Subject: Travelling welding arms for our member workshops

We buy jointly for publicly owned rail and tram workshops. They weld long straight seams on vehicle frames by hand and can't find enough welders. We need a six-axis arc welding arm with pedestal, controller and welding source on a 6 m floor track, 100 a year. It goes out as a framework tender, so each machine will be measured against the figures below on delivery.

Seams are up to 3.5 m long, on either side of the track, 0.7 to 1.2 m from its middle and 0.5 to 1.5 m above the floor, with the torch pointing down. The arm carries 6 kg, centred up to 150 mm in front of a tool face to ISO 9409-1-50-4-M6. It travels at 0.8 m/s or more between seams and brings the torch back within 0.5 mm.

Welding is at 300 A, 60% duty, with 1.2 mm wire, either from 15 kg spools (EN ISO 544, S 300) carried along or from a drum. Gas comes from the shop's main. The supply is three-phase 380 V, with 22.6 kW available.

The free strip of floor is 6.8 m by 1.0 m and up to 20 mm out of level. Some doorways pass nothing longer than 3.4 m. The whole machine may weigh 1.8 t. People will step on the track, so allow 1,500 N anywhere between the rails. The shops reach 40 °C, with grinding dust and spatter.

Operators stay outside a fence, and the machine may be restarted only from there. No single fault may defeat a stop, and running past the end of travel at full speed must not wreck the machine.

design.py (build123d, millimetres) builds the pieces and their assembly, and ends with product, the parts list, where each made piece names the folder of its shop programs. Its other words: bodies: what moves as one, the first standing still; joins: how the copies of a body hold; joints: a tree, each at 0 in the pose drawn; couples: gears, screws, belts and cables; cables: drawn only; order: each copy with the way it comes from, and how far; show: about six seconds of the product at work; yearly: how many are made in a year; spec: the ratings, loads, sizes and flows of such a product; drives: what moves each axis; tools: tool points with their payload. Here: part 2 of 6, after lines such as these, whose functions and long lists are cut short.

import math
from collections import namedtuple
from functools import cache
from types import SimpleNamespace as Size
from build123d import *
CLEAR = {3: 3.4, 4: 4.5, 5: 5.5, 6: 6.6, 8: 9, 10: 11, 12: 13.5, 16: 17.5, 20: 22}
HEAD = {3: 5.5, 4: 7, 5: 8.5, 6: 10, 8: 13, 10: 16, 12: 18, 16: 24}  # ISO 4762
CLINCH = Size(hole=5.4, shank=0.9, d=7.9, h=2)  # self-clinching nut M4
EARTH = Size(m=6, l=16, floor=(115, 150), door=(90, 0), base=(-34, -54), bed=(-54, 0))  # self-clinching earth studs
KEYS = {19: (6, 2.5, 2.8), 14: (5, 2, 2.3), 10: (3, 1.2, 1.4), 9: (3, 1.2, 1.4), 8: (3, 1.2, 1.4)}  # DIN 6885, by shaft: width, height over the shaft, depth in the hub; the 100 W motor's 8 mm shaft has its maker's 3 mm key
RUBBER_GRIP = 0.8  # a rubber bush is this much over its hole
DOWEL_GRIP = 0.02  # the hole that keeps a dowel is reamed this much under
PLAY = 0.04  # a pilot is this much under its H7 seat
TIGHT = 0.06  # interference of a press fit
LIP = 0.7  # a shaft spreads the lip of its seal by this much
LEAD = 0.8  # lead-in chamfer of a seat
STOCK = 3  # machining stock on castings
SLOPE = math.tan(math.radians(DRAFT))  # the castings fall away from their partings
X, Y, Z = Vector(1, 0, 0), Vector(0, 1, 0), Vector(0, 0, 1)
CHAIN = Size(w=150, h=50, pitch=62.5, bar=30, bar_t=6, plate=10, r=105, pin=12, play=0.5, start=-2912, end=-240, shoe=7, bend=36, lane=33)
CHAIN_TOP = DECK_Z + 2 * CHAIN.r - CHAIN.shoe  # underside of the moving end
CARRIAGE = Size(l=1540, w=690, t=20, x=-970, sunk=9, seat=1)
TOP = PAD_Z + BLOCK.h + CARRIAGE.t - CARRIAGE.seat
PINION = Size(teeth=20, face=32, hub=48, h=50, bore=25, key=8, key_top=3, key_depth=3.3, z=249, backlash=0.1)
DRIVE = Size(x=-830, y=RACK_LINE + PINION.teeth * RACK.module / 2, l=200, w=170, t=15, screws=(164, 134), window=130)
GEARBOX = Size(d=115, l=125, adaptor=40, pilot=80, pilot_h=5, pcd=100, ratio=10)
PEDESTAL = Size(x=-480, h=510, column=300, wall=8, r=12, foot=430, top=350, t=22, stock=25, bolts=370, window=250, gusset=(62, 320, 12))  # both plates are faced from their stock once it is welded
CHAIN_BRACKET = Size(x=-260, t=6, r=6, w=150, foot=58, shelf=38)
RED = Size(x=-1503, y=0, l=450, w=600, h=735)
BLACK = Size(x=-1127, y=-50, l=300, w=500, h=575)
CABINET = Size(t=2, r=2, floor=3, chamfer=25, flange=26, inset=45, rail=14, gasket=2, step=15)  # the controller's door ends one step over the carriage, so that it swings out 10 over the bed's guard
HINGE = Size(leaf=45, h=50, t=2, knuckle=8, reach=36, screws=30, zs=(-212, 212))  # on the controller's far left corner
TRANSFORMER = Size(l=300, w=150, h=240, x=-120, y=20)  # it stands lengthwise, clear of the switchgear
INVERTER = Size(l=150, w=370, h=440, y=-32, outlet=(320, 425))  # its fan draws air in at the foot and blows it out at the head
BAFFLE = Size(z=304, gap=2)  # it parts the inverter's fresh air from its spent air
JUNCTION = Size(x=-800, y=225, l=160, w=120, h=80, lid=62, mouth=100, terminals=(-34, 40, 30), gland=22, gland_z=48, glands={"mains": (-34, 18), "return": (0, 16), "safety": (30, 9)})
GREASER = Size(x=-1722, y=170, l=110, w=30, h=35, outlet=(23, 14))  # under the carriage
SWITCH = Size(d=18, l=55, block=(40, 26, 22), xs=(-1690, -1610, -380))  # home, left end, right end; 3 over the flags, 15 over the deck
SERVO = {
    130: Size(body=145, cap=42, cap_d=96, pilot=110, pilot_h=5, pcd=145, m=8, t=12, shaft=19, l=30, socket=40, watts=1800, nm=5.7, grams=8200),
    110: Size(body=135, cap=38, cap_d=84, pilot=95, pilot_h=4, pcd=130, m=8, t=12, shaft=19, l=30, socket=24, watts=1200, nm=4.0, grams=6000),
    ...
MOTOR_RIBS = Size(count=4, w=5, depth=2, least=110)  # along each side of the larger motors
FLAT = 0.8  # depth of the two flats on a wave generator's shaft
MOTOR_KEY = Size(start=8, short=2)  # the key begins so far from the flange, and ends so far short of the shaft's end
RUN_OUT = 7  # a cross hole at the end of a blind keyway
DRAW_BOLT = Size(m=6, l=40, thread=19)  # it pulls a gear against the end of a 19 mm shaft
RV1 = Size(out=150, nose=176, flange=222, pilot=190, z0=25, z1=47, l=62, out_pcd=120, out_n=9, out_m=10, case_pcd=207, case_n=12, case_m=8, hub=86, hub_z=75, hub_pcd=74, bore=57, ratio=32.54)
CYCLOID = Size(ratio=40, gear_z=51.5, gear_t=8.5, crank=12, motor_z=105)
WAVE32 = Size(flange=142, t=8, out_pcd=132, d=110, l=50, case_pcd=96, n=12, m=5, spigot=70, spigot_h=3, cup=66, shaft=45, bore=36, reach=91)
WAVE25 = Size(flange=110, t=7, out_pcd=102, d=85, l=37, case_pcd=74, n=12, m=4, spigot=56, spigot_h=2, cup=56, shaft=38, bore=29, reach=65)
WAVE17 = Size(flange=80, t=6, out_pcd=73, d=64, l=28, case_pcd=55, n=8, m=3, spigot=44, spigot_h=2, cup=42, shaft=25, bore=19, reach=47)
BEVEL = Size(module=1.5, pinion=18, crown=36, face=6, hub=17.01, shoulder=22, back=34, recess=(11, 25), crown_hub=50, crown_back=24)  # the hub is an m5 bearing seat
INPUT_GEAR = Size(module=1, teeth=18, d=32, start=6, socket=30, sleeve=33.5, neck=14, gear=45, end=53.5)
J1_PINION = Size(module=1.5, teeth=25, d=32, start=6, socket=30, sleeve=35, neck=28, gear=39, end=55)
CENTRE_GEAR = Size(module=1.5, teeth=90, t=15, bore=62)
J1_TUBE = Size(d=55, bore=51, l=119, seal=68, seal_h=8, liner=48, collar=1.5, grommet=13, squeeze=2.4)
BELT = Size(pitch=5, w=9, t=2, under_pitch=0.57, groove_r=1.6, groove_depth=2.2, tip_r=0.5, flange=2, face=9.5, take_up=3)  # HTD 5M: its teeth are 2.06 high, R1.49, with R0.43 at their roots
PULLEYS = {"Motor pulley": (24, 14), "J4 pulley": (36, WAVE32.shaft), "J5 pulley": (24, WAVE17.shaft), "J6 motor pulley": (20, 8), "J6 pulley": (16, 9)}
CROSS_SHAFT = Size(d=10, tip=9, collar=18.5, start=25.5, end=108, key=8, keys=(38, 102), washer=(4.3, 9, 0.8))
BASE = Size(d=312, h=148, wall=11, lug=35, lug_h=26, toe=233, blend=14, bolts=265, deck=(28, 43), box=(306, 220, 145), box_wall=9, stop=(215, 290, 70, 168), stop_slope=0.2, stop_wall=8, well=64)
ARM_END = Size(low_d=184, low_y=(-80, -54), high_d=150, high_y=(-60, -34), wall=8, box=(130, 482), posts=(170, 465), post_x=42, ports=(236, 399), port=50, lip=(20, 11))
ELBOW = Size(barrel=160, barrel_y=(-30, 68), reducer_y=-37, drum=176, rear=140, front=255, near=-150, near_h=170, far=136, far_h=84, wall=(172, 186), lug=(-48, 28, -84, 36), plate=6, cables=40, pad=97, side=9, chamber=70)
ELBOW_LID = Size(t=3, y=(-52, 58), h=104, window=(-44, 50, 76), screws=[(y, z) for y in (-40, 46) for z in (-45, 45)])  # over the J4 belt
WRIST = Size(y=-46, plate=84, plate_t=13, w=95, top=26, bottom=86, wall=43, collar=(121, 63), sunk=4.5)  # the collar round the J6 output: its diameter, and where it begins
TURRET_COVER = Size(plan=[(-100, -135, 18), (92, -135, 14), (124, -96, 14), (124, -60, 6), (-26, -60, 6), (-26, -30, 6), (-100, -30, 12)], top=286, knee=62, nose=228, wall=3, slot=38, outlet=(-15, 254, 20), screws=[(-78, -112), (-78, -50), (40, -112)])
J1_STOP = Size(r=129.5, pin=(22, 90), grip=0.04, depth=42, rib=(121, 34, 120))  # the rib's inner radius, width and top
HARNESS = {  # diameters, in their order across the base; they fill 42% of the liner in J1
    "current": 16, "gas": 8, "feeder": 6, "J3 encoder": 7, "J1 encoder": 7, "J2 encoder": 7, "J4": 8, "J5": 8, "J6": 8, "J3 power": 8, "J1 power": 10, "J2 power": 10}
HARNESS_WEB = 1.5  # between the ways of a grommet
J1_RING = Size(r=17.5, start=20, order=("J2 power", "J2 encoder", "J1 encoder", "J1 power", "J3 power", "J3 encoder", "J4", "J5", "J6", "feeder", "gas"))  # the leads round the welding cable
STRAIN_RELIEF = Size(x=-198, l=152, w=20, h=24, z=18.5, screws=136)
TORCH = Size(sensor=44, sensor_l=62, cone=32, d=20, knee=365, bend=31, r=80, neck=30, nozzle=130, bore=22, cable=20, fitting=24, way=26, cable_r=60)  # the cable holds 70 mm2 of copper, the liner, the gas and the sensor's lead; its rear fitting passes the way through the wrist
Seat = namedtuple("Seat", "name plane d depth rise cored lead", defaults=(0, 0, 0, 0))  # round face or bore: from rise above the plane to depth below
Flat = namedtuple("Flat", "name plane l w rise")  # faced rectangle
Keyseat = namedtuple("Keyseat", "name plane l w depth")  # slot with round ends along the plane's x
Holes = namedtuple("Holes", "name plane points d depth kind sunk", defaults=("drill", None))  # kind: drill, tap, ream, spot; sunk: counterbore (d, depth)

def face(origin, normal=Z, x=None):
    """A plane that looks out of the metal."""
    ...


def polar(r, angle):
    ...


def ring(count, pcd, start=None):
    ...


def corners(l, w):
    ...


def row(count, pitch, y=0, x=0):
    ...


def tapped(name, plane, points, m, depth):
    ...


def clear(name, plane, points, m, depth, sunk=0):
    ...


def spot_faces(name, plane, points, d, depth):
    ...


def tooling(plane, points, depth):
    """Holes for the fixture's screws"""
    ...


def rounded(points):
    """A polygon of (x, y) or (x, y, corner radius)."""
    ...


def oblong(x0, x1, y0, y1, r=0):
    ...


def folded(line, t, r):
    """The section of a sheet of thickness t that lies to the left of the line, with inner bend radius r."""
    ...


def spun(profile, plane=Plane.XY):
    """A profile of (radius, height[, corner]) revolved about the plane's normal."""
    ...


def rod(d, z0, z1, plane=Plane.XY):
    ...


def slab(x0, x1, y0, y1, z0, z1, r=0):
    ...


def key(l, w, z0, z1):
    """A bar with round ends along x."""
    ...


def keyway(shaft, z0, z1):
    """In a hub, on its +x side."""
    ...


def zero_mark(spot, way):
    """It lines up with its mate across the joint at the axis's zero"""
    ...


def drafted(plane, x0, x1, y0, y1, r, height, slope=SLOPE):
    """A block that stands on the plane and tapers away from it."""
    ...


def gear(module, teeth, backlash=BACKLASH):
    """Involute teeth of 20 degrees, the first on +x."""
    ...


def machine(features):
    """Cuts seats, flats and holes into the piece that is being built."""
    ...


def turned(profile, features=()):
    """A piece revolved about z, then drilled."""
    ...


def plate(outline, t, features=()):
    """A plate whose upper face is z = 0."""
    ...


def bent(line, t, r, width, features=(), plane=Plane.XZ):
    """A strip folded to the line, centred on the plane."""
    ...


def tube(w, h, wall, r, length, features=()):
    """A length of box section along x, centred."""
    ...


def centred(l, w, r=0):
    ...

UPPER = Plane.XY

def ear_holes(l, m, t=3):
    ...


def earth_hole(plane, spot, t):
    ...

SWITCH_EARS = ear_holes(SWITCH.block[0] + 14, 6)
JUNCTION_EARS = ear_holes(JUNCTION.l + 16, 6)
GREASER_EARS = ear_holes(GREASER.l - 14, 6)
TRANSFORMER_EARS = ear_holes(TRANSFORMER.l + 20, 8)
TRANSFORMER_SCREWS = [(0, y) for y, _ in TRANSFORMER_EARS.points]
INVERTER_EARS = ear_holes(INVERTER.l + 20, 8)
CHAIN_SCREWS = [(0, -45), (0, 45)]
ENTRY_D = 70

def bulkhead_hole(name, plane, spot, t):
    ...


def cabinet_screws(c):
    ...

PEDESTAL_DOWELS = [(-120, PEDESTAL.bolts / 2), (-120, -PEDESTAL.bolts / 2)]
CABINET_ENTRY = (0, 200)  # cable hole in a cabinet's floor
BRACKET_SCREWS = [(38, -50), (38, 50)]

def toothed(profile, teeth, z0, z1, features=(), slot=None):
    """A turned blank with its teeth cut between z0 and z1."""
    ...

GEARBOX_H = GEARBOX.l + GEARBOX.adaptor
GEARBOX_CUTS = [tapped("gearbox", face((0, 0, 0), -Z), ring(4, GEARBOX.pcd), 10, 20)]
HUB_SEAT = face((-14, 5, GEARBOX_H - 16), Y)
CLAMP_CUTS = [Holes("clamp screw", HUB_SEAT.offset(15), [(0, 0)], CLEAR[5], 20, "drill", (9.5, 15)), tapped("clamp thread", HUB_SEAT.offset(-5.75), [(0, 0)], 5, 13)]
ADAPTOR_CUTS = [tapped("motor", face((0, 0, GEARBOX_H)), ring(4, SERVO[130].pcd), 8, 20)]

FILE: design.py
def make_gearbox_case():
    g, r = GEARBOX, GEARBOX.d / 2
    pilot = (g.pilot - PLAY) / 2
    return turned([(17.55, -g.pilot_h), (pilot - LEAD, -g.pilot_h), (pilot, LEAD - g.pilot_h), (pilot, 0), (r, 0), (r, 70), (r - 1, 71), (r, 72), (r, g.l), (20.05, g.l), (20.05, 100), (42, 100), (42, 60), (17.55, 60)], GEARBOX_CUTS)


def make_gearbox_adaptor():
    with BuildPart() as adaptor:
        add(slab(-65, 65, -65, 65, GEARBOX.l, GEARBOX_H, 8))
        machine([Seat("motor pilot", face((0, 0, GEARBOX_H)), SERVO[130].pilot, 6, lead=LEAD), Seat("coupling room", face((0, 0, GEARBOX_H)), 60, GEARBOX.adaptor), *ADAPTOR_CUTS,
                 Holes("key hole", HUB_SEAT.offset(60), [(0, 0)], 11, 60)])
    return adaptor.part


def make_gearbox_output():
    low, r = PINION.z - TOP - DRIVE.t, (PINION.bore - PLAY / 2) / 2
    with BuildPart() as output:
        add(spun([(0, low), (r - LEAD, low), (r, low + LEAD), (r, low + PINION.h), (17.5, low + PINION.h), (17.5, 60.05), (41, 60.05), (41, 85), (0, 85)]))
        add(slab(0, PINION.bore / 2 + PINION.key_top, -PINION.key / 2 + 0.01, PINION.key / 2 - 0.01, low + 3, low + PINION.h - 3))
    return output.part


def make_gearbox_input():
    """Sun shaft with the slit hub that clamps the motor's shaft."""
    s = SERVO[130]
    with BuildPart() as sun:
        add(spun([(0, 85.5), (24, 85.5), (24, 99.95), (20, 99.95), (20, GEARBOX_H - 7), (s.shaft / 2, GEARBOX_H - 7), (s.shaft / 2, GEARBOX_H - s.l - 1), (0, GEARBOX_H - s.l - 1)]))
        add(slab(-21, 0, -0.75, 0.75, GEARBOX_H - s.l - 1, GEARBOX_H), mode=Mode.SUBTRACT)
        add(keyway(s.shaft, GEARBOX_H - s.l - 1, GEARBOX_H), mode=Mode.SUBTRACT)
        machine(CLAMP_CUTS)
    return sun.part


def facing(name, plane, side):
    """The stock on a plate of the pedestal, and the tooling holes inside the column."""
    stock = PEDESTAL.stock - PEDESTAL.t
    return [Flat(name, plane, side + 10, side + 10, stock), tooling(plane.offset(stock), corners(200, 200), PEDESTAL.stock)]


PEDESTAL_FOOT_CUTS = [
    clear("pedestal", UPPER, corners(PEDESTAL.bolts, PEDESTAL.bolts), 16, PEDESTAL.t),
    Holes("vent", UPPER, [(0, 0)], 120, PEDESTAL.t),
    Holes("pedestal dowels", UPPER, PEDESTAL_DOWELS, 10, PEDESTAL.t, "ream"),
    *facing("sole", face((0, 0, -PEDESTAL.t), -Z), PEDESTAL.foot)]
BASE_DOWELS = [(0, BASE.d / 2 - 12), (0, 12 - BASE.d / 2)]
PEDESTAL_TOP_CUTS = [
    tapped("base bolts", UPPER, corners(BASE.bolts, BASE.bolts), 16, PEDESTAL.t),  # they come out inside the column, clear of its wall
    Holes("base dowels", UPPER, BASE_DOWELS, 8 - DOWEL_GRIP, 13, "ream"),
    Holes("harness", UPPER, [(0, 0)], PEDESTAL.window, PEDESTAL.t),  # the arm's harness hangs in a loop inside the column
    *facing("robot seat", UPPER, PEDESTAL.top)]
COLUMN_H = PEDESTAL.h - 2 * PEDESTAL.t


def make_pedestal_foot():
    return plate(centred(PEDESTAL.foot, PEDESTAL.foot, 5), PEDESTAL.t, PEDESTAL_FOOT_CUTS)


def make_pedestal_top():
    return plate(centred(PEDESTAL.top, PEDESTAL.top, 5), PEDESTAL.t, PEDESTAL_TOP_CUTS)


def make_pedestal_column():
    return tube(PEDESTAL.column, PEDESTAL.column, PEDESTAL.wall, PEDESTAL.r, COLUMN_H)


def make_gusset():
    w, h, t = PEDESTAL.gusset
    return plate(rounded([(0, 0), (w, 0), (w, 8), (6, h), (0, h)]), t)


CHAIN_BRACKET_H = CHAIN_TOP - TOP
CHAIN_BRACKET_LINE = [(CHAIN_BRACKET.shelf, CHAIN_BRACKET_H), (0, CHAIN_BRACKET_H), (0, 0), (CHAIN_BRACKET.foot, 0)]
CHAIN_BRACKET_CUTS = [
    clear("foot", face((0, 0, CHAIN_BRACKET.t)), BRACKET_SCREWS, 8, CHAIN_BRACKET.t),
    tapped("chain", face((CHAIN.end - 2 - CHAIN_BRACKET.x, 0, CHAIN_BRACKET_H)), CHAIN_SCREWS, 6, CHAIN_BRACKET.t)]


def make_chain_bracket():
    return bent(CHAIN_BRACKET_LINE, CHAIN_BRACKET.t, CHAIN_BRACKET.r, CHAIN_BRACKET.w, CHAIN_BRACKET_CUTS)


SOCKET = 3  # depth of the sockets of a unit


def housed(l, w, h, ears, r=3, ribs=0, sockets=0):
    """A bought unit that stands on z = 0 on a plate with two ears along x; cooling ribs behind, sockets in front."""
    with BuildPart() as unit:
        add(slab(-l / 2, l / 2, -w / 2, w / 2, 0, h, r))
        reach = ears.points[1][0] + ears.d
        add(slab(-reach, reach, -min(w / 2, 14), min(w / 2, 14), 0, ears.depth, 2))
        if ribs:
            add([slab(-l / 2, l / 2, y - 1.5, y + 1.5, 8, h / 3) for y, _ in row(ribs, w / (ribs + 1))], mode=Mode.SUBTRACT)
        if sockets:
            add([slab(x - l / sockets / 3, x + l / sockets / 3, -w / 5, w / 5, h - SOCKET, h) for x, _ in row(sockets, l / (sockets + 0.3))], mode=Mode.SUBTRACT)
        machine([ears])
    return unit.part


def make_limit_switch():
    """The barrel slides in its block, which sets the gap."""
    with BuildPart() as switch:
        add([housed(*SWITCH.block, SWITCH_EARS), rod(SWITCH.d, 0, SWITCH.l)])
    return switch.part


BUSHES = {"Arm bush": (ARM_END.port, ARM_END.wall + 2), "Elbow bush": (ELBOW.cables, ELBOW_LID.t), "Cover bush": (TURRET_COVER.outlet[2], TURRET_COVER.wall)}  # hole and length
GROMMETS = {  # x, y and diameter of each cable
    "Controller grommet": {"mains": (4, 21, 18), "safety": (22, 14, 9), "welder": (22, -3, 14), "welder signal": (20, -19, 6), "arm power": (1, -1, 20), "arm encoders": (-17, 14, 12), "track power": (-19, -13, 10), "track encoder": (-25, 0, 7), "station": (-6, -17, 9),
                           **{f"switch {k}": (8 * k - 8, -26, 5) for k in range(3)}},
    "Welder grommet": {"return": (0, 20, 16), "welder": (-18, 8, 14), "welder signal": (-18, -10, 6), "current": (16, -8, 16)},
    "Harness grommet": {"arm power": (-4, 19, 20), "arm encoders": (-4, 0, 12), "current": (17, -2, 16), "track power": (-6, -22, 10), "track encoder": (8, -22, 7), "station": (-20, -5, 9)},
    "Box bush": {"mains": (17, 0, 18), "return": (-3, 0, 16), "safety": (-17.5, 0, 9)}}


def make_bush(d, length):
    r = (d + RUBBER_GRIP) / 2
    return turned([(r - 2, -length), (r, -length), (r, 0), (r + 4, 0), (r + 4, 2), (r - 2, 2, 1.5)])


def make_grommet(name):
    """A bush that is closed by a thick membrane, which grips each cable."""
    r, low = (ENTRY_D + RUBBER_GRIP) / 2, -CARRIAGE.t
    return turned([(r - 2, low), (r, low), (r, 0), (r + 4, 0), (r + 4, 6, 2), (0, 6), (0, 0), (r - 2, 0)], [Holes("cable", face((x, y, 6)), [(0, 0)], d, 6) for x, y, d in GROMMETS[name].values()])


def make_junction_box():
    """A screwed lid and three glands shut it; a gasket surrounds the opening in its floor."""
    j, x, y = JUNCTION, JUNCTION.l / 2, JUNCTION.w / 2
    glands = [(face((x, across, j.gland_z), X), d) for across, d in j.glands.values()]
    with BuildPart() as box:
        add(housed(j.l, j.w, j.h, JUNCTION_EARS, 8))
        add(slab(-x, x, -y, y, j.lid, j.lid + 1) - slab(1 - x, x - 1, 1 - y, y - 1, j.lid, j.lid + 1, 7), mode=Mode.SUBTRACT)
        add([rod(8, j.h, j.h + 2, face((a, b, 0))) for a, b in corners(j.l - 18, j.w - 18)])
        add([spun([(0, 0), (d / 2 + 6, 0), (d / 2 + 6, j.gland - 5), (d / 2 + 2, j.gland), (0, j.gland)], plane) for plane, d in glands])
        add([slab(4 - x, x - 4, 4 - y, y - 4, 4, j.h - 4, 5), slab(12 - x, x - 12, -j.mouth / 2, j.mouth / 2, 0, 4, 8), *(rod(d, -5, j.gland, plane) for plane, d in glands)], mode=Mode.SUBTRACT)
        add(slab(*j.terminals[:2], -48, 48, j.terminals[2], j.h - 4, 2))
    return box.part


def make_grease_distributor():
    with BuildPart() as block:
        add(housed(GREASER.l - 30, GREASER.w, GREASER.h, GREASER_EARS))
        add([rod(7, 0, GREASER.outlet[0], face((x, 0, GREASER.outlet[1]), Y)) for x, _ in row(6, 10)])
        add(rod(6.5, 0, GREASER.outlet[0], face((0, 0, GREASER.h - 10), -Y)))  # nipple
    return block.part


# ================================================================ cabinets: x along the track, the door on the far side
def wall_height(c):
    return c.h - CABINET.chamfer - CABINET.t * math.sqrt(0.5)


def door_screws(c):
    return [(x, z) for x in (14 - c.l / 2, c.l / 2 - 14) for z, _ in row(4, (wall_height(c) - 70) // 3)]


def door_plane(c, depth=0):
    return face((0, c.w / 2 - depth, wall_height(c) / 2), Y)


HINGE_SCREWS = [z + dz for z in HINGE.zs for dz, _ in row(2, HINGE.screws)]
HINGE_CORNER = Vector(-RED.l / 2, RED.w / 2 + CABINET.gasket, wall_height(RED) / 2)


def wall_cuts(c, side):
    hinges = Holes("hinges", face(HINGE_CORNER - Y * HINGE.reach, -X), [(0, z) for z in HINGE_SCREWS], CLINCH.hole, CABINET.t)
    return [Holes("clinch nuts", door_plane(c, CABINET.t), [p for p in door_screws(c) if p[0] * side > 0], CLINCH.hole, CABINET.t), *[hinges] * (c is RED and side < 0)]


def wall(c, line, side):
    with BuildPart() as sheet:
        with BuildSketch():
            add(folded(line, CABINET.t, CABINET.r))
        extrude(amount=wall_height(c))
        machine(wall_cuts(c, side))
    return sheet.part


def front_wall(c):
    back = c.w / 2 - CABINET.t
    return wall(c, [(-c.l / 2, -c.w / 2), (c.l / 2, -c.w / 2), (c.l / 2, back), (c.l / 2 - CABINET.flange, back)], 1)


def side_wall(c):
    back = c.w / 2 - CABINET.t
    return wall(c, [(CABINET.flange - c.l / 2, back), (-c.l / 2, back), (-c.l / 2, CABINET.t - c.w / 2)], -1)


def roof(c):
    """A lid whose four edges are folded down by 45 degrees; its top is z = 0."""
    t, r, drop = CABINET.t, CABINET.r, CABINET.chamfer
    setback = (r + t) * math.tan(math.radians(22.5))
    flat = [size / 2 - drop - setback for size in (c.l, c.w)]
    with BuildPart() as lid:
        add(slab(-flat[0], flat[0], -flat[1], flat[1], -t, 0))
        for k in range(4):
            out, along = flat[k % 2], flat[1 - k % 2]
            hinge = Rot(0, 0, 90 * k) * Pos(out, 0, -r - t)
            bend = Solid.revolve(Plane.YZ * oblong(-along, along, r, r + t), 45, Axis.Y)
            slope, spread = drop * math.sqrt(2) - setback, drop + setback - t
            skirt = Solid.extrude(Pos(0, 0, r) * rounded([(0, -along), (slope, -along - spread), (slope, along + spread), (0, along)]), Z * t)
            add([bend.moved(hinge), skirt.moved(hinge * Rot(0, 45, 0))])
    return lid.part


def floor_cuts(c):
    return [clear("floor screws", UPPER, cabinet_screws(c), 8, CABINET.floor), Holes("cables", UPPER, [CABINET_ENTRY], ENTRY_D, CABINET.floor), earth_hole(UPPER, EARTH.floor, CABINET.floor)]


def floor(c, more=()):
    t = CABINET.t
    return plate(oblong(t - c.l / 2, c.l / 2 - t, t - c.w / 2, c.w / 2 - 2 * t, CABINET.r), CABINET.floor, [*floor_cuts(c), *more])


def door_cuts(c):
    return [clear("door screws", UPPER, door_screws(c), 4, CABINET.t), earth_hole(UPPER, EARTH.door, CABINET.t)]


def vent_cuts(fan, vent):
    """The fan's screws lie under its filter cover; the covers' screws go into clinch nuts."""
    return [Holes("air", UPPER, [fan, vent], FAN.opening, CABINET.t), clear("fan screws", face((*fan, 0)), corners(FAN.holes, FAN.holes), 4, CABINET.t),
            Holes("clinch nuts", UPPER, [(x + a, y + b) for x, y in (fan, vent) for a, b in corners(FILTER.holes, FILTER.holes)], CLINCH.hole, CABINET.t)]


def door(c, more, step=0):
    """Its y points down the cabinet."""
    return plate(oblong(-c.l / 2, c.l / 2, -wall_height(c) / 2, wall_height(c) / 2 - step), CABINET.t, [*door_cuts(c), *more])


# The inside of both cabinets, and their doors
PANEL = Size(w=394, h=660, t=5, boss=(20, 21), z=360, screws=(640, 372))
PANEL_PLANE = face((0, CABINET.t + PANEL.boss[1] + PANEL.t - RED.w / 2, PANEL.z), Y, -Z)  # its x points down
UNITS = {  # height, width, depth, places on the panel (down, across)
    "Large drive": (170, 66, 180, [(-215, y) for y in (-155, -86, -17)]),
    "Small drive": (160, 38, 140, [(-215, y) for y in (41, 83, 125, 167)]),
    "Motion controller": (130, 170, 70, [(-25, -106)]),
    "Power supply": (125, 66, 125, [(-25, 30)]),
    "Control breaker": (85, 54, 75, [(-25, 94)]),
    "Drive breaker": (85, 54, 75, [(-25, 152)]),
    "Safety controller": (90, 45, 115, [(155, 0)]),
    "Contactor": (80, 45, 95, [(270, -108), (270, -158)]),
    "Robot breaker": (85, 54, 75, [(270, 6)]),
    "Welder breaker": (85, 54, 75, [(270, -52)]),
    "Mains filter": (140, 70, 80, [(200, 72)]),
    "Braking resistor": (180, 50, 40, [(218, 146)])}
UNIT_EARS = {name: ear_holes(size[0] + 14, 5) for name, size in UNITS.items()}
STOP_BOARD = Size(l=150, w=90, t=1.6, holes=(140, 80), at=(160, -110), lift=8)
STOP_BOARD_PLANE = Plane(PANEL_PLANE.location * Pos(*STOP_BOARD.at) * Rot(0, 0, 90))
PANEL_CUTS = [
    tapped("units", PANEL_PLANE, [(x + a, y) for name, size in UNITS.items() for x, y in size[3] for a, _ in UNIT_EARS[name].points], 5, PANEL.t),
    tapped("board", STOP_BOARD_PLANE, corners(*STOP_BOARD.holes), 3, PANEL.t),
    clear("panel screws", PANEL_PLANE, corners(*PANEL.screws), 8, PANEL.t)]
PANEL_BOSS_PROFILE = [(4, 0), (PANEL.boss[0] / 2, 0), (PANEL.boss[0] / 2, PANEL.boss[1] - 1), (PANEL.boss[0] / 2 - 1, PANEL.boss[1]), (4, PANEL.boss[1])]
TERMINALS = Size(l=360, rail=(400, 35, 7.5), tiers=((105, 32), (77, 54), (49, 76)), entry=9)  # on a top-hat rail EN 60715; each tier's width and top, and the wires' entry below that top
TERMINAL_PANEL = Size(l=430, w=200, y=70, z=400, screws=(400, 170))  # on the right wall, with room for the wires on both sides of the strip
TERMINAL_PLANE = face((RED.l / 2 - CABINET.t - PANEL.boss[1] - PANEL.t, TERMINAL_PANEL.y, TERMINAL_PANEL.z), -X, Z)  # its x points up, and its y to the door
TERMINAL_EARS = ear_holes(TERMINALS.l + 20, 5, 1)
TERMINAL_PANEL_CUTS = [tapped("rail screws", TERMINAL_PLANE, TERMINAL_EARS.points, 5, PANEL.t), clear("panel screws", TERMINAL_PLANE, corners(*TERMINAL_PANEL.screws), 8, PANEL.t)]
# Two covers in series, each with 286 cm2 of slots and a G3 mat, take about 90 Pa at 280 m3/h, which the fan gives with a third to spare.
FAN = Size(side=200, t=51, holes=170, opening=190, hub=80)
FILTER = Size(side=250, h=24, wall=3, holes=232, boss=18, slots=22, slot=(100, 6.5), pitch=9.5)
RED_VENTS = (-45, 200), (-45, -200)  # the fan blows filtered air in low down, and keeps the sealed cabinet over the shop's pressure: 0.7 kW warms it by 8 K
BLACK_VENTS = (0, -138), (0, 138)  # air comes in under the baffle, passes the inverter and is drawn out over the baffle: 0.9 kW warms it by 10 K
RED_DOOR_CUTS = [*vent_cuts(*RED_VENTS), *(Holes(name, UPPER, [(140, y)], 22.5, CABINET.t) for name, y in (("stop button", -250), ("main switch", -150), ("brake release", -70))),
                 Holes("hinge clinch nuts", UPPER, [(HINGE.reach - RED.l / 2, z) for z in HINGE_SCREWS], CLINCH.hole, CABINET.t)]
BLACK_DOOR_CUTS = vent_cuts(*BLACK_VENTS)
FAN_CUTS = [tapped("fan", UPPER, corners(FAN.holes, FAN.holes), 4, 14)]
FILTER_CUTS = [clear("filter screws", UPPER.offset(FILTER.h), corners(FILTER.holes, FILTER.holes), 4, FILTER.h, FILTER.h - FILTER.wall)]
HINGE_CUTS = [clear("door leaf", face((HINGE.reach, HINGE.t, 0), Y, Z), row(2, HINGE.screws), 4, HINGE.t), clear("wall leaf", face((-HINGE.t, -HINGE.reach, 0), -X, Z), row(2, HINGE.screws), 4, HINGE.t)]
RED_FLOOR_CUTS = [clear("transformer", face((TRANSFORMER.x, TRANSFORMER.y, 0)), TRANSFORMER_SCREWS, 8, CABINET.floor)]
BLACK_FLOOR_CUTS = [clear("inverter", face((0, INVERTER.y, 0)), INVERTER_EARS.points, 8, CABINET.floor)]


def make_controller_front():
    return front_wall(RED)


def make_controller_side():
    return side_wall(RED)


def make_controller_roof():
    return roof(RED)


def make_controller_floor():
    return floor(RED, RED_FLOOR_CUTS)


def make_controller_door():
    return door(RED, RED_DOOR_CUTS, CABINET.step)


DOORWAY = RED.l - 2 * CABINET.flange
SILL_H = CABINET.step + CABINET.rail


def make_door_rail():
    """It closes the frame that the gasket lies on above, and the sill below."""
    return plate(centred(DOORWAY, CABINET.rail), CABINET.t)


def make_door_sill():
    return plate(centred(DOORWAY, SILL_H), CABINET.t)


def make_door_gasket():
    """As squeezed by the door's screws."""
    x, y = RED.l / 2 - 4, wall_height(RED) / 2
    return plate(oblong(-x, x, -y, y - CABINET.step) - oblong(-DOORWAY / 2, DOORWAY / 2, CABINET.rail - y, y - SILL_H), CABINET.gasket, door_cuts(RED)[:1])


def make_door_hinge():
    """Shut, round the cabinet's corner."""
    h = HINGE
    with BuildPart() as hinge_:
        with BuildSketch():
            Polygon((0, 0), (h.leaf, 0), (h.leaf, h.t), (-h.t, h.t), (-h.t, -h.leaf), (0, -h.leaf), align=None)
            with Locations((-h.knuckle / 2 + 1, h.knuckle / 2 - 1)):
                Circle(h.knuckle / 2)
        extrude(amount=h.h / 2, both=True)
        machine(HINGE_CUTS)
    return hinge_.part


def make_air_filter():
    """A slotted cover; the mat that fills it is left out"""
    f = FILTER
    with BuildPart() as cover:
        with BuildSketch():
            RectangleRounded(f.side, f.side, 6)
        extrude(amount=f.h)
        with BuildSketch():
            RectangleRounded(f.side - 2 * f.wall, f.side - 2 * f.wall, 3)
            with GridLocations(f.holes, f.holes, 2, 2):
                Rectangle(f.boss, f.boss, mode=Mode.SUBTRACT)
        extrude(amount=f.h - f.wall, mode=Mode.SUBTRACT)
        with BuildSketch(Plane.XY.offset(f.h)):
            with GridLocations(f.slot[0] + 8, f.pitch, 2, f.slots):
                Rectangle(*f.slot)
        extrude(amount=-f.wall, mode=Mode.SUBTRACT)
        machine(FILTER_CUTS)
    return cover.part


def make_welder_front():
    return front_wall(BLACK)


def make_welder_side():
    return side_wall(BLACK)


def make_welder_roof():
    return roof(BLACK)


def make_welder_floor():
    return floor(BLACK, BLACK_FLOOR_CUTS)


def make_welder_door():
    return door(BLACK, BLACK_DOOR_CUTS)


BAFFLE_X, SHELF_L = INVERTER.l / 2 + BAFFLE.gap, BLACK.w / 2 - CABINET.t - INVERTER.y - INVERTER.w / 2 - BAFFLE.gap


def make_baffle():
    """It is open toward the door, so that the inverter slides in."""
    x, front, back = BLACK.l / 2 - CABINET.t, CABINET.t - BLACK.w / 2, BLACK.w / 2 - 2 * CABINET.t
    root = INVERTER.y - INVERTER.w / 2 - BAFFLE.gap
    return plate(rounded([(-x, front, CABINET.r), (x, front, CABINET.r), (x, back, CABINET.r), (BAFFLE_X, back), (BAFFLE_X, root, 3), (-BAFFLE_X, root, 3), (-BAFFLE_X, back), (-x, back, CABINET.r)]), CABINET.t)


def make_door_shelf():
    """It stands on the welder's door, and fills the baffle's mouth."""
    x = BAFFLE_X - BAFFLE.gap
    return plate(rounded([(-x, 0), (-x, -SHELF_L, 5), (x, -SHELF_L, 5), (x, 0)]), CABINET.t)


def make_mounting_panel():
    """It is fitted out and wired on the bench, and goes in through the doorway."""
    with BuildPart() as panel:
        with BuildSketch(PANEL_PLANE):
            RectangleRounded(PANEL.h, PANEL.w, 3)
        extrude(amount=-PANEL.t)
        machine(PANEL_CUTS)
    return panel.part


def make_terminal_panel():
    with BuildPart() as panel:
        with BuildSketch(TERMINAL_PLANE):
            RectangleRounded(TERMINAL_PANEL.l, TERMINAL_PANEL.w, 3)
        extrude(amount=-PANEL.t)
        machine(TERMINAL_PANEL_CUTS)
    return panel.part


def make_terminal_strip():
    """The row of blocks on its rail, which runs along x."""
    t, (l, w, h), sheet = TERMINALS, TERMINALS.rail, TERMINAL_EARS.depth
    side = [(w / 2 - 5, 0), (w / 2 - 5, h - sheet), (w / 2, h - sheet), (w / 2, h), (w / 2 - 5 - sheet, h), (w / 2 - 5 - sheet, sheet)]
    with BuildPart() as strip:
        with BuildSketch(Plane.YZ):
            add(rounded(side + [(-y, z) for y, z in side[::-1]]))
        extrude(amount=l / 2, both=True)
        add([slab(-t.l / 2, t.l / 2, -across / 2, across / 2, h, top) for across, top in t.tiers])
        machine([TERMINAL_EARS])
    return strip.part


def make_panel_boss():
    return turned(PANEL_BOSS_PROFILE)


def make_unit(name):
    drive = "drive" in name or "resistor" in name
    return housed(*UNITS[name][:3], UNIT_EARS[name], ribs=4 if drive else 0, sockets=4 if drive else 2)


def make_transformer():
    t = TRANSFORMER
    with BuildPart() as transformer:
        add(housed(t.l, t.w / 2, 50, TRANSFORMER_EARS))
        add(slab(-t.l / 2, t.l / 2, -t.w / 4, t.w / 4, t.h - 50, t.h, 3))
        add([slab(x - 47, x + 47, -t.w / 2, t.w / 2, 50, t.h - 50, 25) for x, _ in row(3, t.l / 3)])
    return transformer.part


def make_inverter():
    i, ribs = INVERTER, 9
    with BuildPart() as inverter:
        add(housed(i.l, i.w, i.h, INVERTER_EARS, 6, ribs, 3))
        add([slab(-i.l / 2, i.l / 2, y - 1.5, y + 1.5, *i.outlet) for y, _ in row(ribs, i.w / (ribs + 1))], mode=Mode.SUBTRACT)
    return inverter.part

def make_fan():
    hub, rim = FAN.hub / 2, FAN.opening / 2
    with BuildPart() as fan:
        add(plate(centred(FAN.side, FAN.side, 6), FAN.t, FAN_CUTS))
        add(spun([(hub, 0), (rim, 0), (rim, -FAN.t), (hub, -FAN.t)]), mode=Mode.SUBTRACT)
        add([slab(hub - 3, rim + 1, -16, 16, -1, 1).moved(Rot(0, 0, 360 * k / 7) * Pos(0, 0, -FAN.t / 2) * Rot(35, 0, 0)) for k in range(7)])
    return fan.part


def make_switch_block():
    """Contacts behind the door, with an M22 x 1 nose through it."""
    return turned([(0, -50), (17, -50), (17, -CABINET.t), (11, -CABINET.t), (11, 8), (0, 8)])


def panel_knob(knob):
    """It screws onto the nose of its block."""
    return turned([(0, 9), (11, 9), (11, 0), (15, 0), (15, 11), *knob])


def make_stop_button():
    return panel_knob([(9, 11), (9, 18), (20, 18), (20, 28, 6), (0, 30)])


def make_push_button():
    return panel_knob([(14, 14), (11.5, 14), (11.5, 12.5), (0, 12.5)])


def make_main_switch():
    return panel_knob([(24, 11), (24, 16), (10, 16), (9, 32, 3), (0, 32)])


# ================================================================ servo motors: the flange on z = 0, the shaft toward -z
def servo_cuts(size):
    s = SERVO[size]
    return clear("motor screws", face((0, 0, s.t)), ring(4, s.pcd), s.m, s.t)


def servo_section(size):
    """The square of the body, relieved at its corners for the screws."""
    s = SERVO[size]
    with BuildSketch() as section:
        add(centred(size, size, size / 16))
        with Locations(*ring(4, s.pcd + HEAD[s.m])):
            Circle(HEAD[s.m] * 1.15, mode=Mode.SUBTRACT)
        with Locations(*ring(4, size * 1.42)):
            Circle(size * 0.17, mode=Mode.SUBTRACT)
    return max(section.faces(), key=lambda f: f.area)


def stator_end(size):
    return round(SERVO[size].body * 0.72)


def make_servo_stator(size):
    s, end = SERVO[size], stator_end(size)
    pilot = (s.pilot - PLAY) / 2
    with BuildPart() as stator:
        add(slab(-size / 2, size / 2, -size / 2, size / 2, 0, s.t, size / 16))
        extrude(Pos(0, 0, s.t) * servo_section(size), end - s.t)
        add(spun([(0, -s.pilot_h), (pilot - 0.5, -s.pilot_h), (pilot, 0.5 - s.pilot_h), (pilot, 0), (0, 0)]))
        add([rod(s.shaft + 3.06, -s.pilot_h, end), rod(size * 0.45 + 1, s.t + 4, end - 8)], mode=Mode.SUBTRACT)
        if s.pilot > s.shaft + 24:
            add(rod(s.shaft + 18, -s.pilot_h, 0), mode=Mode.SUBTRACT)
        if size >= MOTOR_RIBS.least:
            with BuildSketch(Plane.XY.offset(s.t + 6)):
                with PolarLocations(size / 2, 4), GridLocations(0, size / 9, 1, MOTOR_RIBS.count + 1):
                    Rectangle(2 * MOTOR_RIBS.depth, MOTOR_RIBS.w)
            extrude(amount=end - s.t - 12, mode=Mode.SUBTRACT)
        machine([servo_cuts(size)])
    return stator.part


def shaft_cuts(size):
    return [tapped("draw bolt", face((0, 0, -SERVO[size].l), -Z), [(0, 0)], DRAW_BOLT.m, DRAW_BOLT.thread)] * (size >= 80)


def make_servo_rotor(size):
    s, end = SERVO[size], stator_end(size)
    r, journal, magnets = (s.shaft - PLAY / 2) / 2, s.shaft / 2 + 1.5, size * 0.225
    (w, top, _), length = KEYS[s.shaft], s.l - MOTOR_KEY.start - MOTOR_KEY.short
    with BuildPart() as rotor:
        add(spun([(0, -s.l), (r - 0.5, -s.l), (r, 0.5 - s.l), (r, -2), (journal, -2), (journal, s.t + 4.05), (magnets, s.t + 4.05), (magnets, end - 8.05), (journal, end - 8.05), (journal, s.body), (3, s.body), (3, s.body + 10), (0, s.body + 10)]))
        add(key(length, w - PLAY / 2, 0, s.shaft / 2 + top).moved(face((0, 0, -MOTOR_KEY.start - length / 2), X, Z).location))
        machine(shaft_cuts(size))
    return rotor.part


def make_servo_brake(size):
    s, end = SERVO[size], stator_end(size)
    with BuildPart() as brake:
        extrude(Pos(0, 0, end) * servo_section(size), s.body - end)
        add(rod(s.shaft + 4, end, s.body), mode=Mode.SUBTRACT)
    return brake.part


def make_servo_encoder(size):
    s = SERVO[size]
    r, top = s.cap_d / 2, s.body + s.cap
    return turned([(s.shaft / 2 + 2, s.body), (r, s.body), (r, top, size / 14), (0, top), (0, s.body + 12), (s.shaft / 2 + 2, s.body + 12)])


def socket_spots(size):
    """Where the power and the encoder socket stand, on the +x side; a small motor has one for both."""
    s = SERVO[size]
    return [(size / 2, 0, s.body - 22), (s.cap_d / 2, 0, s.body + s.cap / 2 - 2)][size <= 60:]


def make_servo_socket(size):
    """A keyed round socket with its angled plug, along z."""
    h = SERVO[size].socket
    r = min(h * 0.55 + 2, 14)
    return turned([(0, 0), (r, 0), (r, h * 0.2), (r * 0.8, h * 0.2), (r * 0.8, h * 0.45), (r, h * 0.45), (r, h, 1), (0, h)])


# ================================================================ reducers: the output face on z = 0, the input toward +z; their inner teeth are left out
def output_cuts(rv):
    return tapped("output screws", face((0, 0, 0), -Z), ring(rv.out_n, rv.out_pcd, 0), rv.out_m, 20)


def case_cuts(rv):
    return clear("case screws", face((0, 0, rv.z0), -Z), ring(rv.case_n, rv.case_pcd), rv.case_m, rv.z1 - rv.z0)


def o_ring_size(rv):
    return rv.pilot - 3, 2


def make_cycloid_case(rv):
    """Pin ring with its flange, the races of the main bearing and a groove for the O-ring."""
    out, pilot, groove = rv.out / 2 + 0.05, (rv.pilot - PLAY * (3 if rv is RV1 else 2)) / 2, o_ring_size(rv)[0] / 2
    return turned([
        (out + 5, 5), (rv.nose / 2, 5), (rv.nose / 2, rv.z0), (rv.flange / 2, rv.z0), (rv.flange / 2, rv.z1), (pilot, rv.z1), (pilot, rv.z1 + 2.6), (groove, rv.z1 + 2.6), (groove, rv.z1 + 5.4), (pilot, rv.z1 + 5.4),
        (pilot, rv.l - LEAD), (pilot - LEAD, rv.l), (out, rv.l), (out, 38), (out + 4, 34), (out + 4, 22), (out, 18), (out, 12), (out + 5, 12)], [case_cuts(rv)])


def make_cycloid_seal(rv):
    r = rv.out / 2
    return turned([(r, 5.5), (r + 5.05, 5.5), (r + 5.05, 12), (r + 3.5, 12), (r + 3.5, 7.5), (r + 1.5, 7.5), (r + 1.5, 11), (r - LIP, 10), (r, 8)])


def carrier_rim(rv):
    r = rv.out / 2
    return [(r - PLAY / 2 - LEAD, 0), (r - PLAY / 2, LEAD), (r - PLAY / 2, 4), (r, 4), (r, 18), (r + 4, 22), (r + 4, 34), (r, 38), (r, rv.l)]


def crank_spots(rv):
    return ring(3, INPUT_GEAR.module * (INPUT_GEAR.teeth + rv.teeth), 0)


def make_cycloid_carrier(rv):
    return turned([(12, 0), *carrier_rim(rv), (12, rv.l)], [output_cuts(rv), Holes("crankshafts", face((0, 0, rv.l)), crank_spots(rv), CYCLOID.crank + 0.06, rv.l - 24)])


def make_cycloid_crank(rv):
    """A crankshaft with its spur gear and circlip."""
    with BuildPart() as crank:
        add(rod(CYCLOID.crank, 24.05, CYCLOID.gear_z + CYCLOID.gear_t + 3))
        extrude(Pos(0, 0, CYCLOID.gear_z) * gear(INPUT_GEAR.module, rv.teeth), CYCLOID.gear_t, dir=Z)
        add(rod(CYCLOID.crank + 6, rv.l + 0.05, CYCLOID.gear_z + CYCLOID.gear_t + 1))
    return crank.part


J1_JOURNAL = RV1.bore / 2 + 6


def make_j1_carrier():
    seat, journal, collar = J1_TUBE.d / 2, J1_JOURNAL + 0.05, J1_JOURNAL + 4
    return turned([(seat + LEAD, 0), *carrier_rim(RV1), (journal, RV1.l), (journal, 50), (collar, 50), (collar, 36), (journal, 36), (journal, 24), (seat, 24), (seat, LEAD)], [output_cuts(RV1)])


HUB_CUTS = [tapped("gear screws", face((0, 0, RV1.hub_z)), ring(6, RV1.hub_pcd, 0), 5, 11)]


def make_j1_input():
    r, top, pilot, journal, collar = RV1.bore / 2, RV1.hub_z, (CENTRE_GEAR.bore - PLAY) / 2, J1_JOURNAL, J1_JOURNAL + 3.9
    return turned([(r, 26), (journal, 26), (journal, 36.05), (collar, 36.05), (collar, 49.95), (journal, 49.95), (journal, RV1.l + 1), (RV1.hub / 2, RV1.l + 1), (RV1.hub / 2, top), (pilot, top), (pilot, top + 4), (r, top + 4)], HUB_CUTS)


def wave_output_cuts(w):
    return clear("output screws", face((0, 0, w.t)), ring(w.n, w.out_pcd), w.m, w.t)


def wave_case_cuts(w):
    return tapped("case screws", face((0, 0, w.l)), ring(w.n, w.case_pcd), w.m, 2.4 * w.m)


def make_wave_output(w):
    """Output flange with the flexspline and the inner race of the crossed roller bearing."""
    r, cup, spigot = w.shaft / 2 + 0.05, w.cup / 2, (w.spigot - PLAY) / 2
    return turned([(r, -w.spigot_h), (spigot - 0.5, -w.spigot_h), (spigot, 0.5 - w.spigot_h), (spigot, 0), (w.flange / 2, 0), (w.flange / 2, w.t), (cup, w.t), (cup, w.t + 2), (cup + 4, w.t + 6), (cup, w.t + 10),
                   (cup, w.l - 5), (cup - 1, w.l - 5), (cup - 1, w.t), (r, w.t)], [wave_output_cuts(w)])


def make_wave_case(w):
    """Circular spline with the outer race."""
    r, cup, out = w.shaft / 2 + 0.05, w.cup / 2 + 0.05, (w.d - PLAY) / 2
    return turned([(cup, w.t + 0.5), (out, w.t + 0.5), (out, w.l - 0.5), (out - 0.5, w.l), (r, w.l), (r, w.l - 4), (cup, w.l - 4), (cup, w.t + 10), (cup + 4, w.t + 6), (cup, w.t + 2)], [wave_case_cuts(w)])


def make_wave_generator(w):
    """Hollow shaft with the wave generator; its end has two flats at right angles."""
    r, bore, cam = (w.shaft - PLAY / 2) / 2, (w.bore - TIGHT / 5) / 2, w.cup / 2 - 1.05
    with BuildPart() as generator:
        add(spun([(bore, 1), (r, 1), (r, w.l - 12), (cam, w.l - 12), (cam, w.l - 4.05), (r, w.l - 4.05), (r, w.reach - 0.5), (r - 0.5, w.reach), (bore, w.reach)]))
        add([slab(w.shaft / 2 - FLAT, w.shaft, -r, r, w.reach - 12, w.reach).moved(Rot(0, 0, angle)) for angle in (0, -90)], mode=Mode.SUBTRACT)
    return generator.part


def bevel_profile(teeth, mate, height):
    """The cone that lies height modules over a bevel gear's pitch cone, and its back; the apex is the origin."""
    pitch = Vector(teeth, mate) * BEVEL.module / 2
    out = pitch.normalized().cross(Z) * BEVEL.module
    heel, back = pitch + out * height, pitch - out * 2
    return [tuple(spot)[:2] for spot in (heel * (1 - BEVEL.face / pitch.length), heel, back)]


CROWN_CUTS = [tapped("set screw", face(way * BEVEL.crown_hub / 2 + Z * (BEVEL.crown_back - 3), way), [(0, 0)], 3, 8) for way in (X, Y)]
BEARING_Y = -WRIST.y - WAVE17.spigot_h  # the far face of the cross shaft's inner bearing, from the wrist centre


def make_bevel_pinion():
    """It is drawn to the tips of its teeth, 29.7 across, and the crown to the roots of its own"""
    cone, r, (d, floor) = bevel_profile(BEVEL.pinion, BEVEL.crown, 1), CROSS_SHAFT.d / 2, BEVEL.recess
    with BuildPart() as pinion:
        add(turned([(r, floor), (d / 2, floor), (d / 2, cone[0][1]), *cone, (BEVEL.shoulder / 2, BEVEL.back - 2), (BEVEL.shoulder / 2, BEVEL.back), (BEVEL.hub / 2, BEVEL.back), (BEVEL.hub / 2, BEARING_Y), (r, BEARING_Y)]))
        add(keyway(CROSS_SHAFT.d, 0, BEARING_Y), mode=Mode.SUBTRACT)
    return pinion.part


def make_bevel_crown():
    """Its teeth reach 55.4 across, and keep 1.8 from the wrist cap."""
    cone, end = bevel_profile(BEVEL.crown, BEVEL.pinion, -1.25), WRIST.wall + WAVE25.l - WAVE25.reach
    r, bore, hub = WAVE25.shaft / 2, WAVE25.bore / 2, BEVEL.crown_hub / 2
    return turned([(bore, cone[0][1]), *cone, (hub, cone[2][1]), (hub, BEVEL.crown_back), (r, BEVEL.crown_back), (r, end), (bore, end)], CROWN_CUTS)


# ================================================================ made gears, shafts and pulleys
def input_profile(g):
    """A sleeve on the motor's shaft with the teeth on its end; z runs from the motor's flange."""
    r, tip, bore = g.d / 2, g.module * (g.teeth / 2 + 1), SERVO[130].shaft / 2
    return [(bore + LEAD, g.start), (r - 1, g.start), (r, g.start + 1), (r, g.sleeve), (g.neck / 2, g.sleeve), (g.neck / 2, g.gear), (tip, g.gear), (tip, g.end - 0.5), (tip - 0.5, g.end), (0, g.end), (0, g.socket), (bore, g.socket), (bore, g.start + LEAD)]


def input_cuts(g):
    """The cross hole lets the keyway's tool run out."""
    return [clear("draw bolt", face((0, 0, g.end)), [(0, 0)], DRAW_BOLT.m, g.end - g.socket), Holes("keyway run-out", face((g.d / 2, 0, g.socket - RUN_OUT / 2), X), [(0, 0)], RUN_OUT, 9)]


def input_gear(g):
    return toothed(input_profile(g), gear(g.module, g.teeth), g.gear, g.end, input_cuts(g), keyway(SERVO[130].shaft, 0, g.socket - RUN_OUT / 2))


def make_input_gear():
    return input_gear(INPUT_GEAR)


def make_j1_pinion():
    return input_gear(J1_PINION)


CENTRE_TIP = CENTRE_GEAR.module * (CENTRE_GEAR.teeth / 2 + 1)
CENTRE_PROFILE = [(CENTRE_GEAR.bore / 2 + LEAD, 0), (CENTRE_TIP, 0), (CENTRE_TIP, CENTRE_GEAR.t), (CENTRE_GEAR.bore / 2, CENTRE_GEAR.t), (CENTRE_GEAR.bore / 2, LEAD)]
CENTRE_CUTS = [Holes("gear screws", face((0, 0, CENTRE_GEAR.t)), HUB_CUTS[0].points, CLEAR[5], CENTRE_GEAR.t)]


def make_centre_gear():
    return toothed(CENTRE_PROFILE, gear(CENTRE_GEAR.module, CENTRE_GEAR.teeth), 0, CENTRE_GEAR.t, CENTRE_CUTS)


def sleeve_profile(d, bore, l):
    """Both mouths are chamfered for the cables."""
    r, mouth = (d + TIGHT) / 2, (d - bore) / 5
    return [(bore / 2 + mouth, 0), (r - 0.2, 0), (r, 1), (r, l - 1), (r - 0.2, l), (bore / 2 + mouth, l), (bore / 2, l - 2), (bore / 2, 2)]


TUBES = {  # they keep the cables off the fast hollow shafts
    "J1 cable tube": (J1_TUBE.d, J1_TUBE.bore, J1_TUBE.l),
    "J4 cable tube": (WAVE32.bore - 1, WAVE32.bore - 3, 115),
    "J6 cable tube": (WAVE25.bore - 1, TORCH.way, 95)}


def make_cable_tube(name):
    return turned(sleeve_profile(*TUBES[name]))


def pulley_radius(teeth):
    return teeth * BELT.pitch / (2 * math.pi) - BELT.under_pitch


PULLEY_H = BELT.flange + BELT.face


def pulley_profile(name):
    teeth, bore = PULLEYS[name]
    r = pulley_radius(teeth)
    return [(bore / 2 + 0.4, 0), (r + 2, 0), (r + 2, BELT.flange), (r, BELT.flange), (r, PULLEY_H), (bore / 2, PULLEY_H), (bore / 2, 0.4)]


def pulley_cuts(name):
    """A keyed pulley has one set screw over its key; one on a hollow shaft has two, on the shaft's flats."""
    teeth, bore = PULLEYS[name]
    r, (m, ways) = pulley_radius(teeth), (3, [X]) if bore in KEYS else (4, [X, -Y])
    return [tapped("set screw", face(way * r + Z * PULLEY_H / 2, way), [(0, 0)], m, r - bore / 2 + 1) for way in ways]


def groove_centres(teeth):
    """Of the groove on +x: the centre of its round floor, and that of the rounded tip on its +y side."""
    floor, tip, apart = pulley_radius(teeth) - BELT.groove_depth + BELT.groove_r, pulley_radius(teeth) - BELT.tip_r, BELT.groove_r + BELT.tip_r
    return Vector(floor, 0), Vector(*polar(tip, math.degrees(math.acos((floor ** 2 + tip ** 2 - apart ** 2) / (2 * floor * tip)))))


def groove(teeth):
    floor, tip = groove_centres(teeth)
    flank, land = (floor - tip).normalized(), tip.normalized()
    side = [tip + way * BELT.tip_r for way in (flank, (flank + land).normalized(), land)] + [tip + land * 2]
    (a, b, c, d), (e, f, g, h) = side, [Vector(spot.X, -spot.Y) for spot in side]
    return Face(Wire([Edge.make_three_point_arc(e, floor - X * BELT.groove_r, a), Edge.make_three_point_arc(a, b, c), Edge.make_line(c, d), Edge.make_line(d, h), Edge.make_line(h, g), Edge.make_three_point_arc(g, f, e)]))


def make_pulley(name):
    teeth, bore = PULLEYS[name]
    with BuildPart() as pulley:
        add(spun(pulley_profile(name)))
        with BuildSketch(Plane.XY.offset(BELT.flange)):
            with PolarLocations(0, teeth):
                add(groove(teeth))
        extrude(amount=BELT.face, dir=Z, mode=Mode.SUBTRACT)
        if bore in KEYS:
            add(keyway(bore, 0, PULLEY_H), mode=Mode.SUBTRACT)
        machine(pulley_cuts(name))
    return pulley.part


def make_belt(small, large, centres):
    """It runs round the origin and a point on +x; its teeth are left out"""
    def outline(grow):
        a, b = pulley_radius(small) + grow, pulley_radius(large) + grow
        angle = 90 + math.degrees(math.asin((b - a) / centres))
        (ax, ay), (bx, by) = polar(a, angle), polar(b, angle)
        return Face(Wire([Edge.make_three_point_arc((ax, ay), (-a, 0), (ax, -ay)), Edge.make_line((ax, -ay), (centres + bx, -by)),
                          Edge.make_three_point_arc((centres + bx, -by), (centres + b, 0), (centres + bx, by)), Edge.make_line((centres + bx, by), (ax, ay))]))
    with BuildPart() as belt:
        with BuildSketch(Plane.XY.offset(BELT.flange + 0.25)):
            add(outline(BELT.t))
            add(outline(0.01), mode=Mode.SUBTRACT)
        extrude(amount=BELT.w)
    return belt.part


J5_PULLEY_Y, J6_PULLEY_Y = 82.5, 96.5  # the pulleys' flanges, from the forearm's middle
J5_END = -WRIST.y + WAVE17.reach
CROSS_PROFILE = [(0, CROSS_SHAFT.start), (CROSS_SHAFT.d / 2 - 0.5, CROSS_SHAFT.start), (CROSS_SHAFT.d / 2 - 0.01, CROSS_SHAFT.start + 0.5), (CROSS_SHAFT.d / 2 - 0.01, BEARING_Y), (CROSS_SHAFT.collar / 2, BEARING_Y), (CROSS_SHAFT.collar / 2, BEARING_Y + 2),
                 (6.25, BEARING_Y + 2), (6.25, J5_END - 5), (5, J5_END - 5), (5, J6_PULLEY_Y), (CROSS_SHAFT.tip / 2 - 0.01, J6_PULLEY_Y), (CROSS_SHAFT.tip / 2 - 0.01, CROSS_SHAFT.end - 0.5), (CROSS_SHAFT.tip / 2 - 0.5, CROSS_SHAFT.end), (0, CROSS_SHAFT.end)]
KEYSEATS = [Keyseat("keyseat", face((d / 2, 0, z), X, Z), CROSS_SHAFT.key, KEYS[d][0], KEYS[d][0] - KEYS[d][1]) for d, z in zip((CROSS_SHAFT.d, CROSS_SHAFT.tip), CROSS_SHAFT.keys)]

CROSS_END = tapped("end screw", face((0, 0, CROSS_SHAFT.start), -Z), [(0, 0)], 4, 12)  # it draws the pinion and the bearing against the collar


def make_cross_shaft():
    return turned(CROSS_PROFILE, [*KEYSEATS, CROSS_END])


def make_shaft_key():
    w = KEYS[CROSS_SHAFT.d][0]
    return key(CROSS_SHAFT.key, w, 0, w)


# ================================================================ base: sand cast, drawn along z
def side_by_side(names):
    """Each lead's middle, as a share of the row that they make."""
    widths = [HARNESS[name] + HARNESS_WEB for name in names]
    return {name: (sum(widths[:k]) + widths[k] / 2) / sum(widths) for k, name in enumerate(names)}


RIBBON = sum(HARNESS.values()) + len(HARNESS) * HARNESS_WEB
LANES = {name: RIBBON * (share - 0.5) for name, share in side_by_side(HARNESS).items()}
J1_WAYS = {"current": (0, 0)} | {name: polar(J1_RING.r, J1_RING.start + 360 * share) for name, share in side_by_side(J1_RING.order).items()}
STRAIN_RELIEF_SCREWS = row(2, STRAIN_RELIEF.screws)
STRAIN_RELIEF_PLANE = face((STRAIN_RELIEF.x, 0, 0), -Z, Y)
BASE_REAR = face((-BASE.box[0], 0, BASE.box[2] / 2), -X)
BASE_PLATE_SCREWS = corners(BASE.box[1] - 20, BASE.box[2] - 16)
BASE_BOLTS = clear("base bolts", face((0, 0, BASE.lug_h)), corners(BASE.bolts, BASE.bolts), 16, BASE.lug_h)
BASE_CUTS = [
    tooling(face((0, 0, BASE.deck[1])), ring(6, 226, 30), BASE.deck[1] - BASE.deck[0] - STOCK),
    Flat("sole", face((-65, 0, 0), -Z), 500, 360, STOCK + 1),
    Seat("screw seat", face((0, 0, BASE.deck[0]), -Z), RV1.out, 0, STOCK + 1, BASE.well - 8),
    Holes("base dowels", face((0, 0, 0), -Z), BASE_DOWELS, 8, 14, "ream"),
    Seat("deck", face((0, 0, BASE.deck[1] + 3)), RV1.out + 26, 0, STOCK + 1, BASE.well - 8),
    Seat("reducer pilot", face((0, 0, BASE.deck[1] + 3)), RV1.out, 3, 0, BASE.well - 8, LEAD),
    clear("output screws", face((0, 0, BASE.deck[0]), -Z), output_cuts(RV1).points, 10, BASE.deck[1] - BASE.deck[0]),
    spot_faces("bolt seats", BASE_BOLTS.plane.offset(STOCK), BASE_BOLTS.points, 32, STOCK),
    BASE_BOLTS._replace(plane=face((0, 0, 0), -Z)),
    clear("strain relief", STRAIN_RELIEF_PLANE, STRAIN_RELIEF_SCREWS, 5, BASE.box_wall),
    Flat("rear face", BASE_REAR, BASE.box[1] + 10, BASE.box[2] + 10, 8),
    tapped("plate screws", BASE_REAR, BASE_PLATE_SCREWS, 5, 14)]
BASE_MARKS = [zero_mark((0, BASE.d / 2 - 3, BASE.h - 10), Y)]


@cache
def base_body():
    """The casting without its core."""
    b, r, (low, high) = BASE, BASE.d / 2, BASE.deck
    inner, top = r - b.wall - 3, r - b.h * SLOPE * 0.8
    z, root = b.lug_h + 2, r - 1
    blend = spun([(root - 4, z - 2), (root + b.blend + 1, z - 2), (root + b.blend + 1, z - 0.1), (root, z, b.blend), (root - 0.6, z + b.blend + 1), (root - 4, z + b.blend + 1)])  # from each lug up into the wall
    with BuildPart() as body:
        add(spun([(0, -STOCK), (r, -STOCK), (top, b.h, 3), (0, b.h)]))
        add(drafted(Plane.XY.offset(-STOCK), -b.box[0] - 6, -100, -b.box[1] / 2, b.box[1] / 2, 8, b.box[2] + STOCK, SLOPE * 0.8))
        add(drafted(Plane.XY.offset(b.box[2] - 1), -b.stop[1], -b.stop[0], -b.stop[2] / 2, b.stop[2] / 2, 12, b.stop[3] - b.box[2], b.stop_slope))
        for k in range(4):
            lug = face((0, 0, -STOCK), Z, Vector(*polar(1, 45 + 90 * k)))
            add(drafted(lug, r - 40, b.toe, -b.lug, b.lug, b.lug - 1, b.lug_h + STOCK + 2, 0.08))
            add(blend & drafted(lug, r - 40, b.toe - b.lug, 0.5 - b.lug, b.lug - 0.5, 4, 2 * b.lug_h + STOCK, 0.08))
        well = b.well / 2
        add(spun([(0, low + 8), (well, low + 8), (well + 1, high + 3 + STOCK), (RV1.out / 2 + 10, high + 3 + STOCK), (RV1.out / 2 + 18, high), (inner - 2, high, 8), (inner + 1, b.h), (0, b.h)]), mode=Mode.SUBTRACT)
        add(drafted(Plane.XY.offset(high - 2), -inner - 8, -J1_STOP.rib[0], -J1_STOP.rib[1] / 2 - 2, J1_STOP.rib[1] / 2 + 2, 4, J1_STOP.rib[2] - high + 2, SLOPE * 0.8))
    return body.part


@cache
def base_room():
    """The connector box, the hollow under the deck, and the tunnel that leads the cables from one to the other."""
    (l, w, h), low = BASE.box, BASE.deck[0]
    inner, well = BASE.d / 2 - BASE.wall - 3, BASE.well / 2
    (front, rear, across, top), roof = BASE.stop, h - BASE.box_wall - 1
    inset = BASE.stop_wall - BASE.box_wall * BASE.stop_slope
    pocket = drafted(Plane.XY.offset(roof), inset - rear, -inset - front, inset - across / 2, across / 2 - inset, 9, top - 1 - BASE.stop_wall - roof, BASE.stop_slope)
    with BuildPart() as room:
        add(pocket)  # the block on the box's roof is hollow, and its walls freeze before the roof that feeds them
        fillet(room.edges().group_by(Axis.Z)[-1], 3)
        extrude(Plane.YZ.offset(-l - 10) * oblong(-w / 2 + 12, w / 2 - 12, BASE.box_wall, h - BASE.box_wall, 22), l + 10 - BASE.d / 2 - 4, dir=X)
        extrude(Plane.YZ.offset(-BASE.d / 2 - 10) * oblong(-RIBBON / 2 - 4, RIBBON / 2 + 4, 7, low + 2, 8), 66, dir=X)
        add(spun([(0, -30), (inner - 11, -30), (inner - 8, -STOCK), (inner - 10, low + 3, 8), (RV1.out / 2 + 6, low + 3), (RV1.out / 2 - 2, low - STOCK), (well + 1, low - STOCK), (well, low + 8), (0, low + 8)]))
    return room.part


def casting(body, cores, cuts):
    with BuildPart() as piece:
        add(body)
        if cores:
            add(cores, mode=Mode.SUBTRACT)
        machine(cuts)
    return piece.part


def make_base():
    return casting(base_body(), base_room(), BASE_CUTS + BASE_MARKS)


STRAIN_RELIEF_CUTS = [tapped("inserts", face((0, 0, BASE.box_wall), -Z, Y), STRAIN_RELIEF_SCREWS, 5, 16)]


def make_strain_relief():
    """It stands on the floor of the connector box, and keeps twist and pull off the contacts."""
    s = STRAIN_RELIEF
    with BuildPart() as block:
        add(slab(-s.w / 2, s.w / 2, -s.l / 2, s.l / 2, BASE.box_wall, BASE.box_wall + s.h, 3))
        machine([*STRAIN_RELIEF_CUTS, *(Holes(name, face((s.w / 2, LANES[name], s.z), X), [(0, 0)], d, s.w) for name, d in HARNESS.items())])
    return block.part


CONNECTOR = Size(l=93, w=43, h=60, flange=113, t=4.5, screws=(103, 32), window=(86, 35), xs=(-66, -2), levers=(126, 57, 14, 24))  # heavy-duty rectangular connectors, size 16B, for motors and encoders
BATTERY_BOARD = Size(l=80, w=44, t=1.6, holes=(72, 36), at=(62, 20), lift=8, cell=(4, 5), pegs=[(-23.25, 6), (23.25, -6)], peg=2.65)
BASE_PLATE_T = 4
CONNECTOR_PLANES = [face((x, 0, 0), Z, Y) for x in CONNECTOR.xs]
BATTERY_PLANE = face((*BATTERY_BOARD.at, 0), Z, Y)
BASE_PLATE_CUTS = [
    clear("plate screws", UPPER, BASE_PLATE_SCREWS, 5, BASE_PLATE_T),
    *(tapped("connector", plane, corners(*CONNECTOR.screws), 4, BASE_PLATE_T) for plane in CONNECTOR_PLANES),
    tapped("board", BATTERY_PLANE, corners(*BATTERY_BOARD.holes), 3, BASE_PLATE_T),
    earth_hole(UPPER, EARTH.base, BASE_PLATE_T), bulkhead_hole("Current socket", UPPER, (76, -38), BASE_PLATE_T), bulkhead_hole("Gas fitting", UPPER, (44, -46), BASE_PLATE_T)]
CONNECTOR_CUTS = [clear("connector", face((0, 0, CONNECTOR.t)), corners(*CONNECTOR.screws), 4, CONNECTOR.t)]


def make_connector_plate():
    outline = centred(BASE.box[1] - 6, BASE.box[2] - 2, 5) - [plane * centred(*CONNECTOR.window, 3) for plane in CONNECTOR_PLANES]
    return plate(outline, BASE_PLATE_T, BASE_PLATE_CUTS)


def make_base_connector():
    """Housing and hood, with both levers shut."""
    c, (l, w, low, high) = CONNECTOR, CONNECTOR.levers
    with BuildPart() as connector:
        add(slab(-l / 2, l / 2, -w / 2, w / 2, low, high, 4))
        add([slab(-c.flange / 2 - 1, c.flange / 2 + 1, -w / 2 + 4, w / 2 - 4, low, high), slab(-14, 14, -w, w, low, high)], mode=Mode.SUBTRACT)
        add([rod(8, -w / 2, w / 2, face((x, 0, (low + high) / 2), Y)) for x, _ in row(2, 44)])
        add(slab(-c.flange / 2, c.flange / 2, -c.w / 2, c.w / 2, 0, c.t, 4))
        add(drafted(Plane.XY, -c.l / 2, c.l / 2, -c.w / 2, c.w / 2, 6, c.h, 0.06))
        add(slab(-c.l / 2 + 5, c.l / 2 - 5, -c.w / 2 + 5, c.w / 2 - 5, -14, 0, 3))
        machine(CONNECTOR_CUTS)
    return connector.part


def board(b, *more):
    with BuildPart() as pcb:
        Box(b.l, b.w, b.t, align=(Align.CENTER, Align.CENTER, Align.MIN))
        machine([board_cuts(b), *more])
    return pcb.part
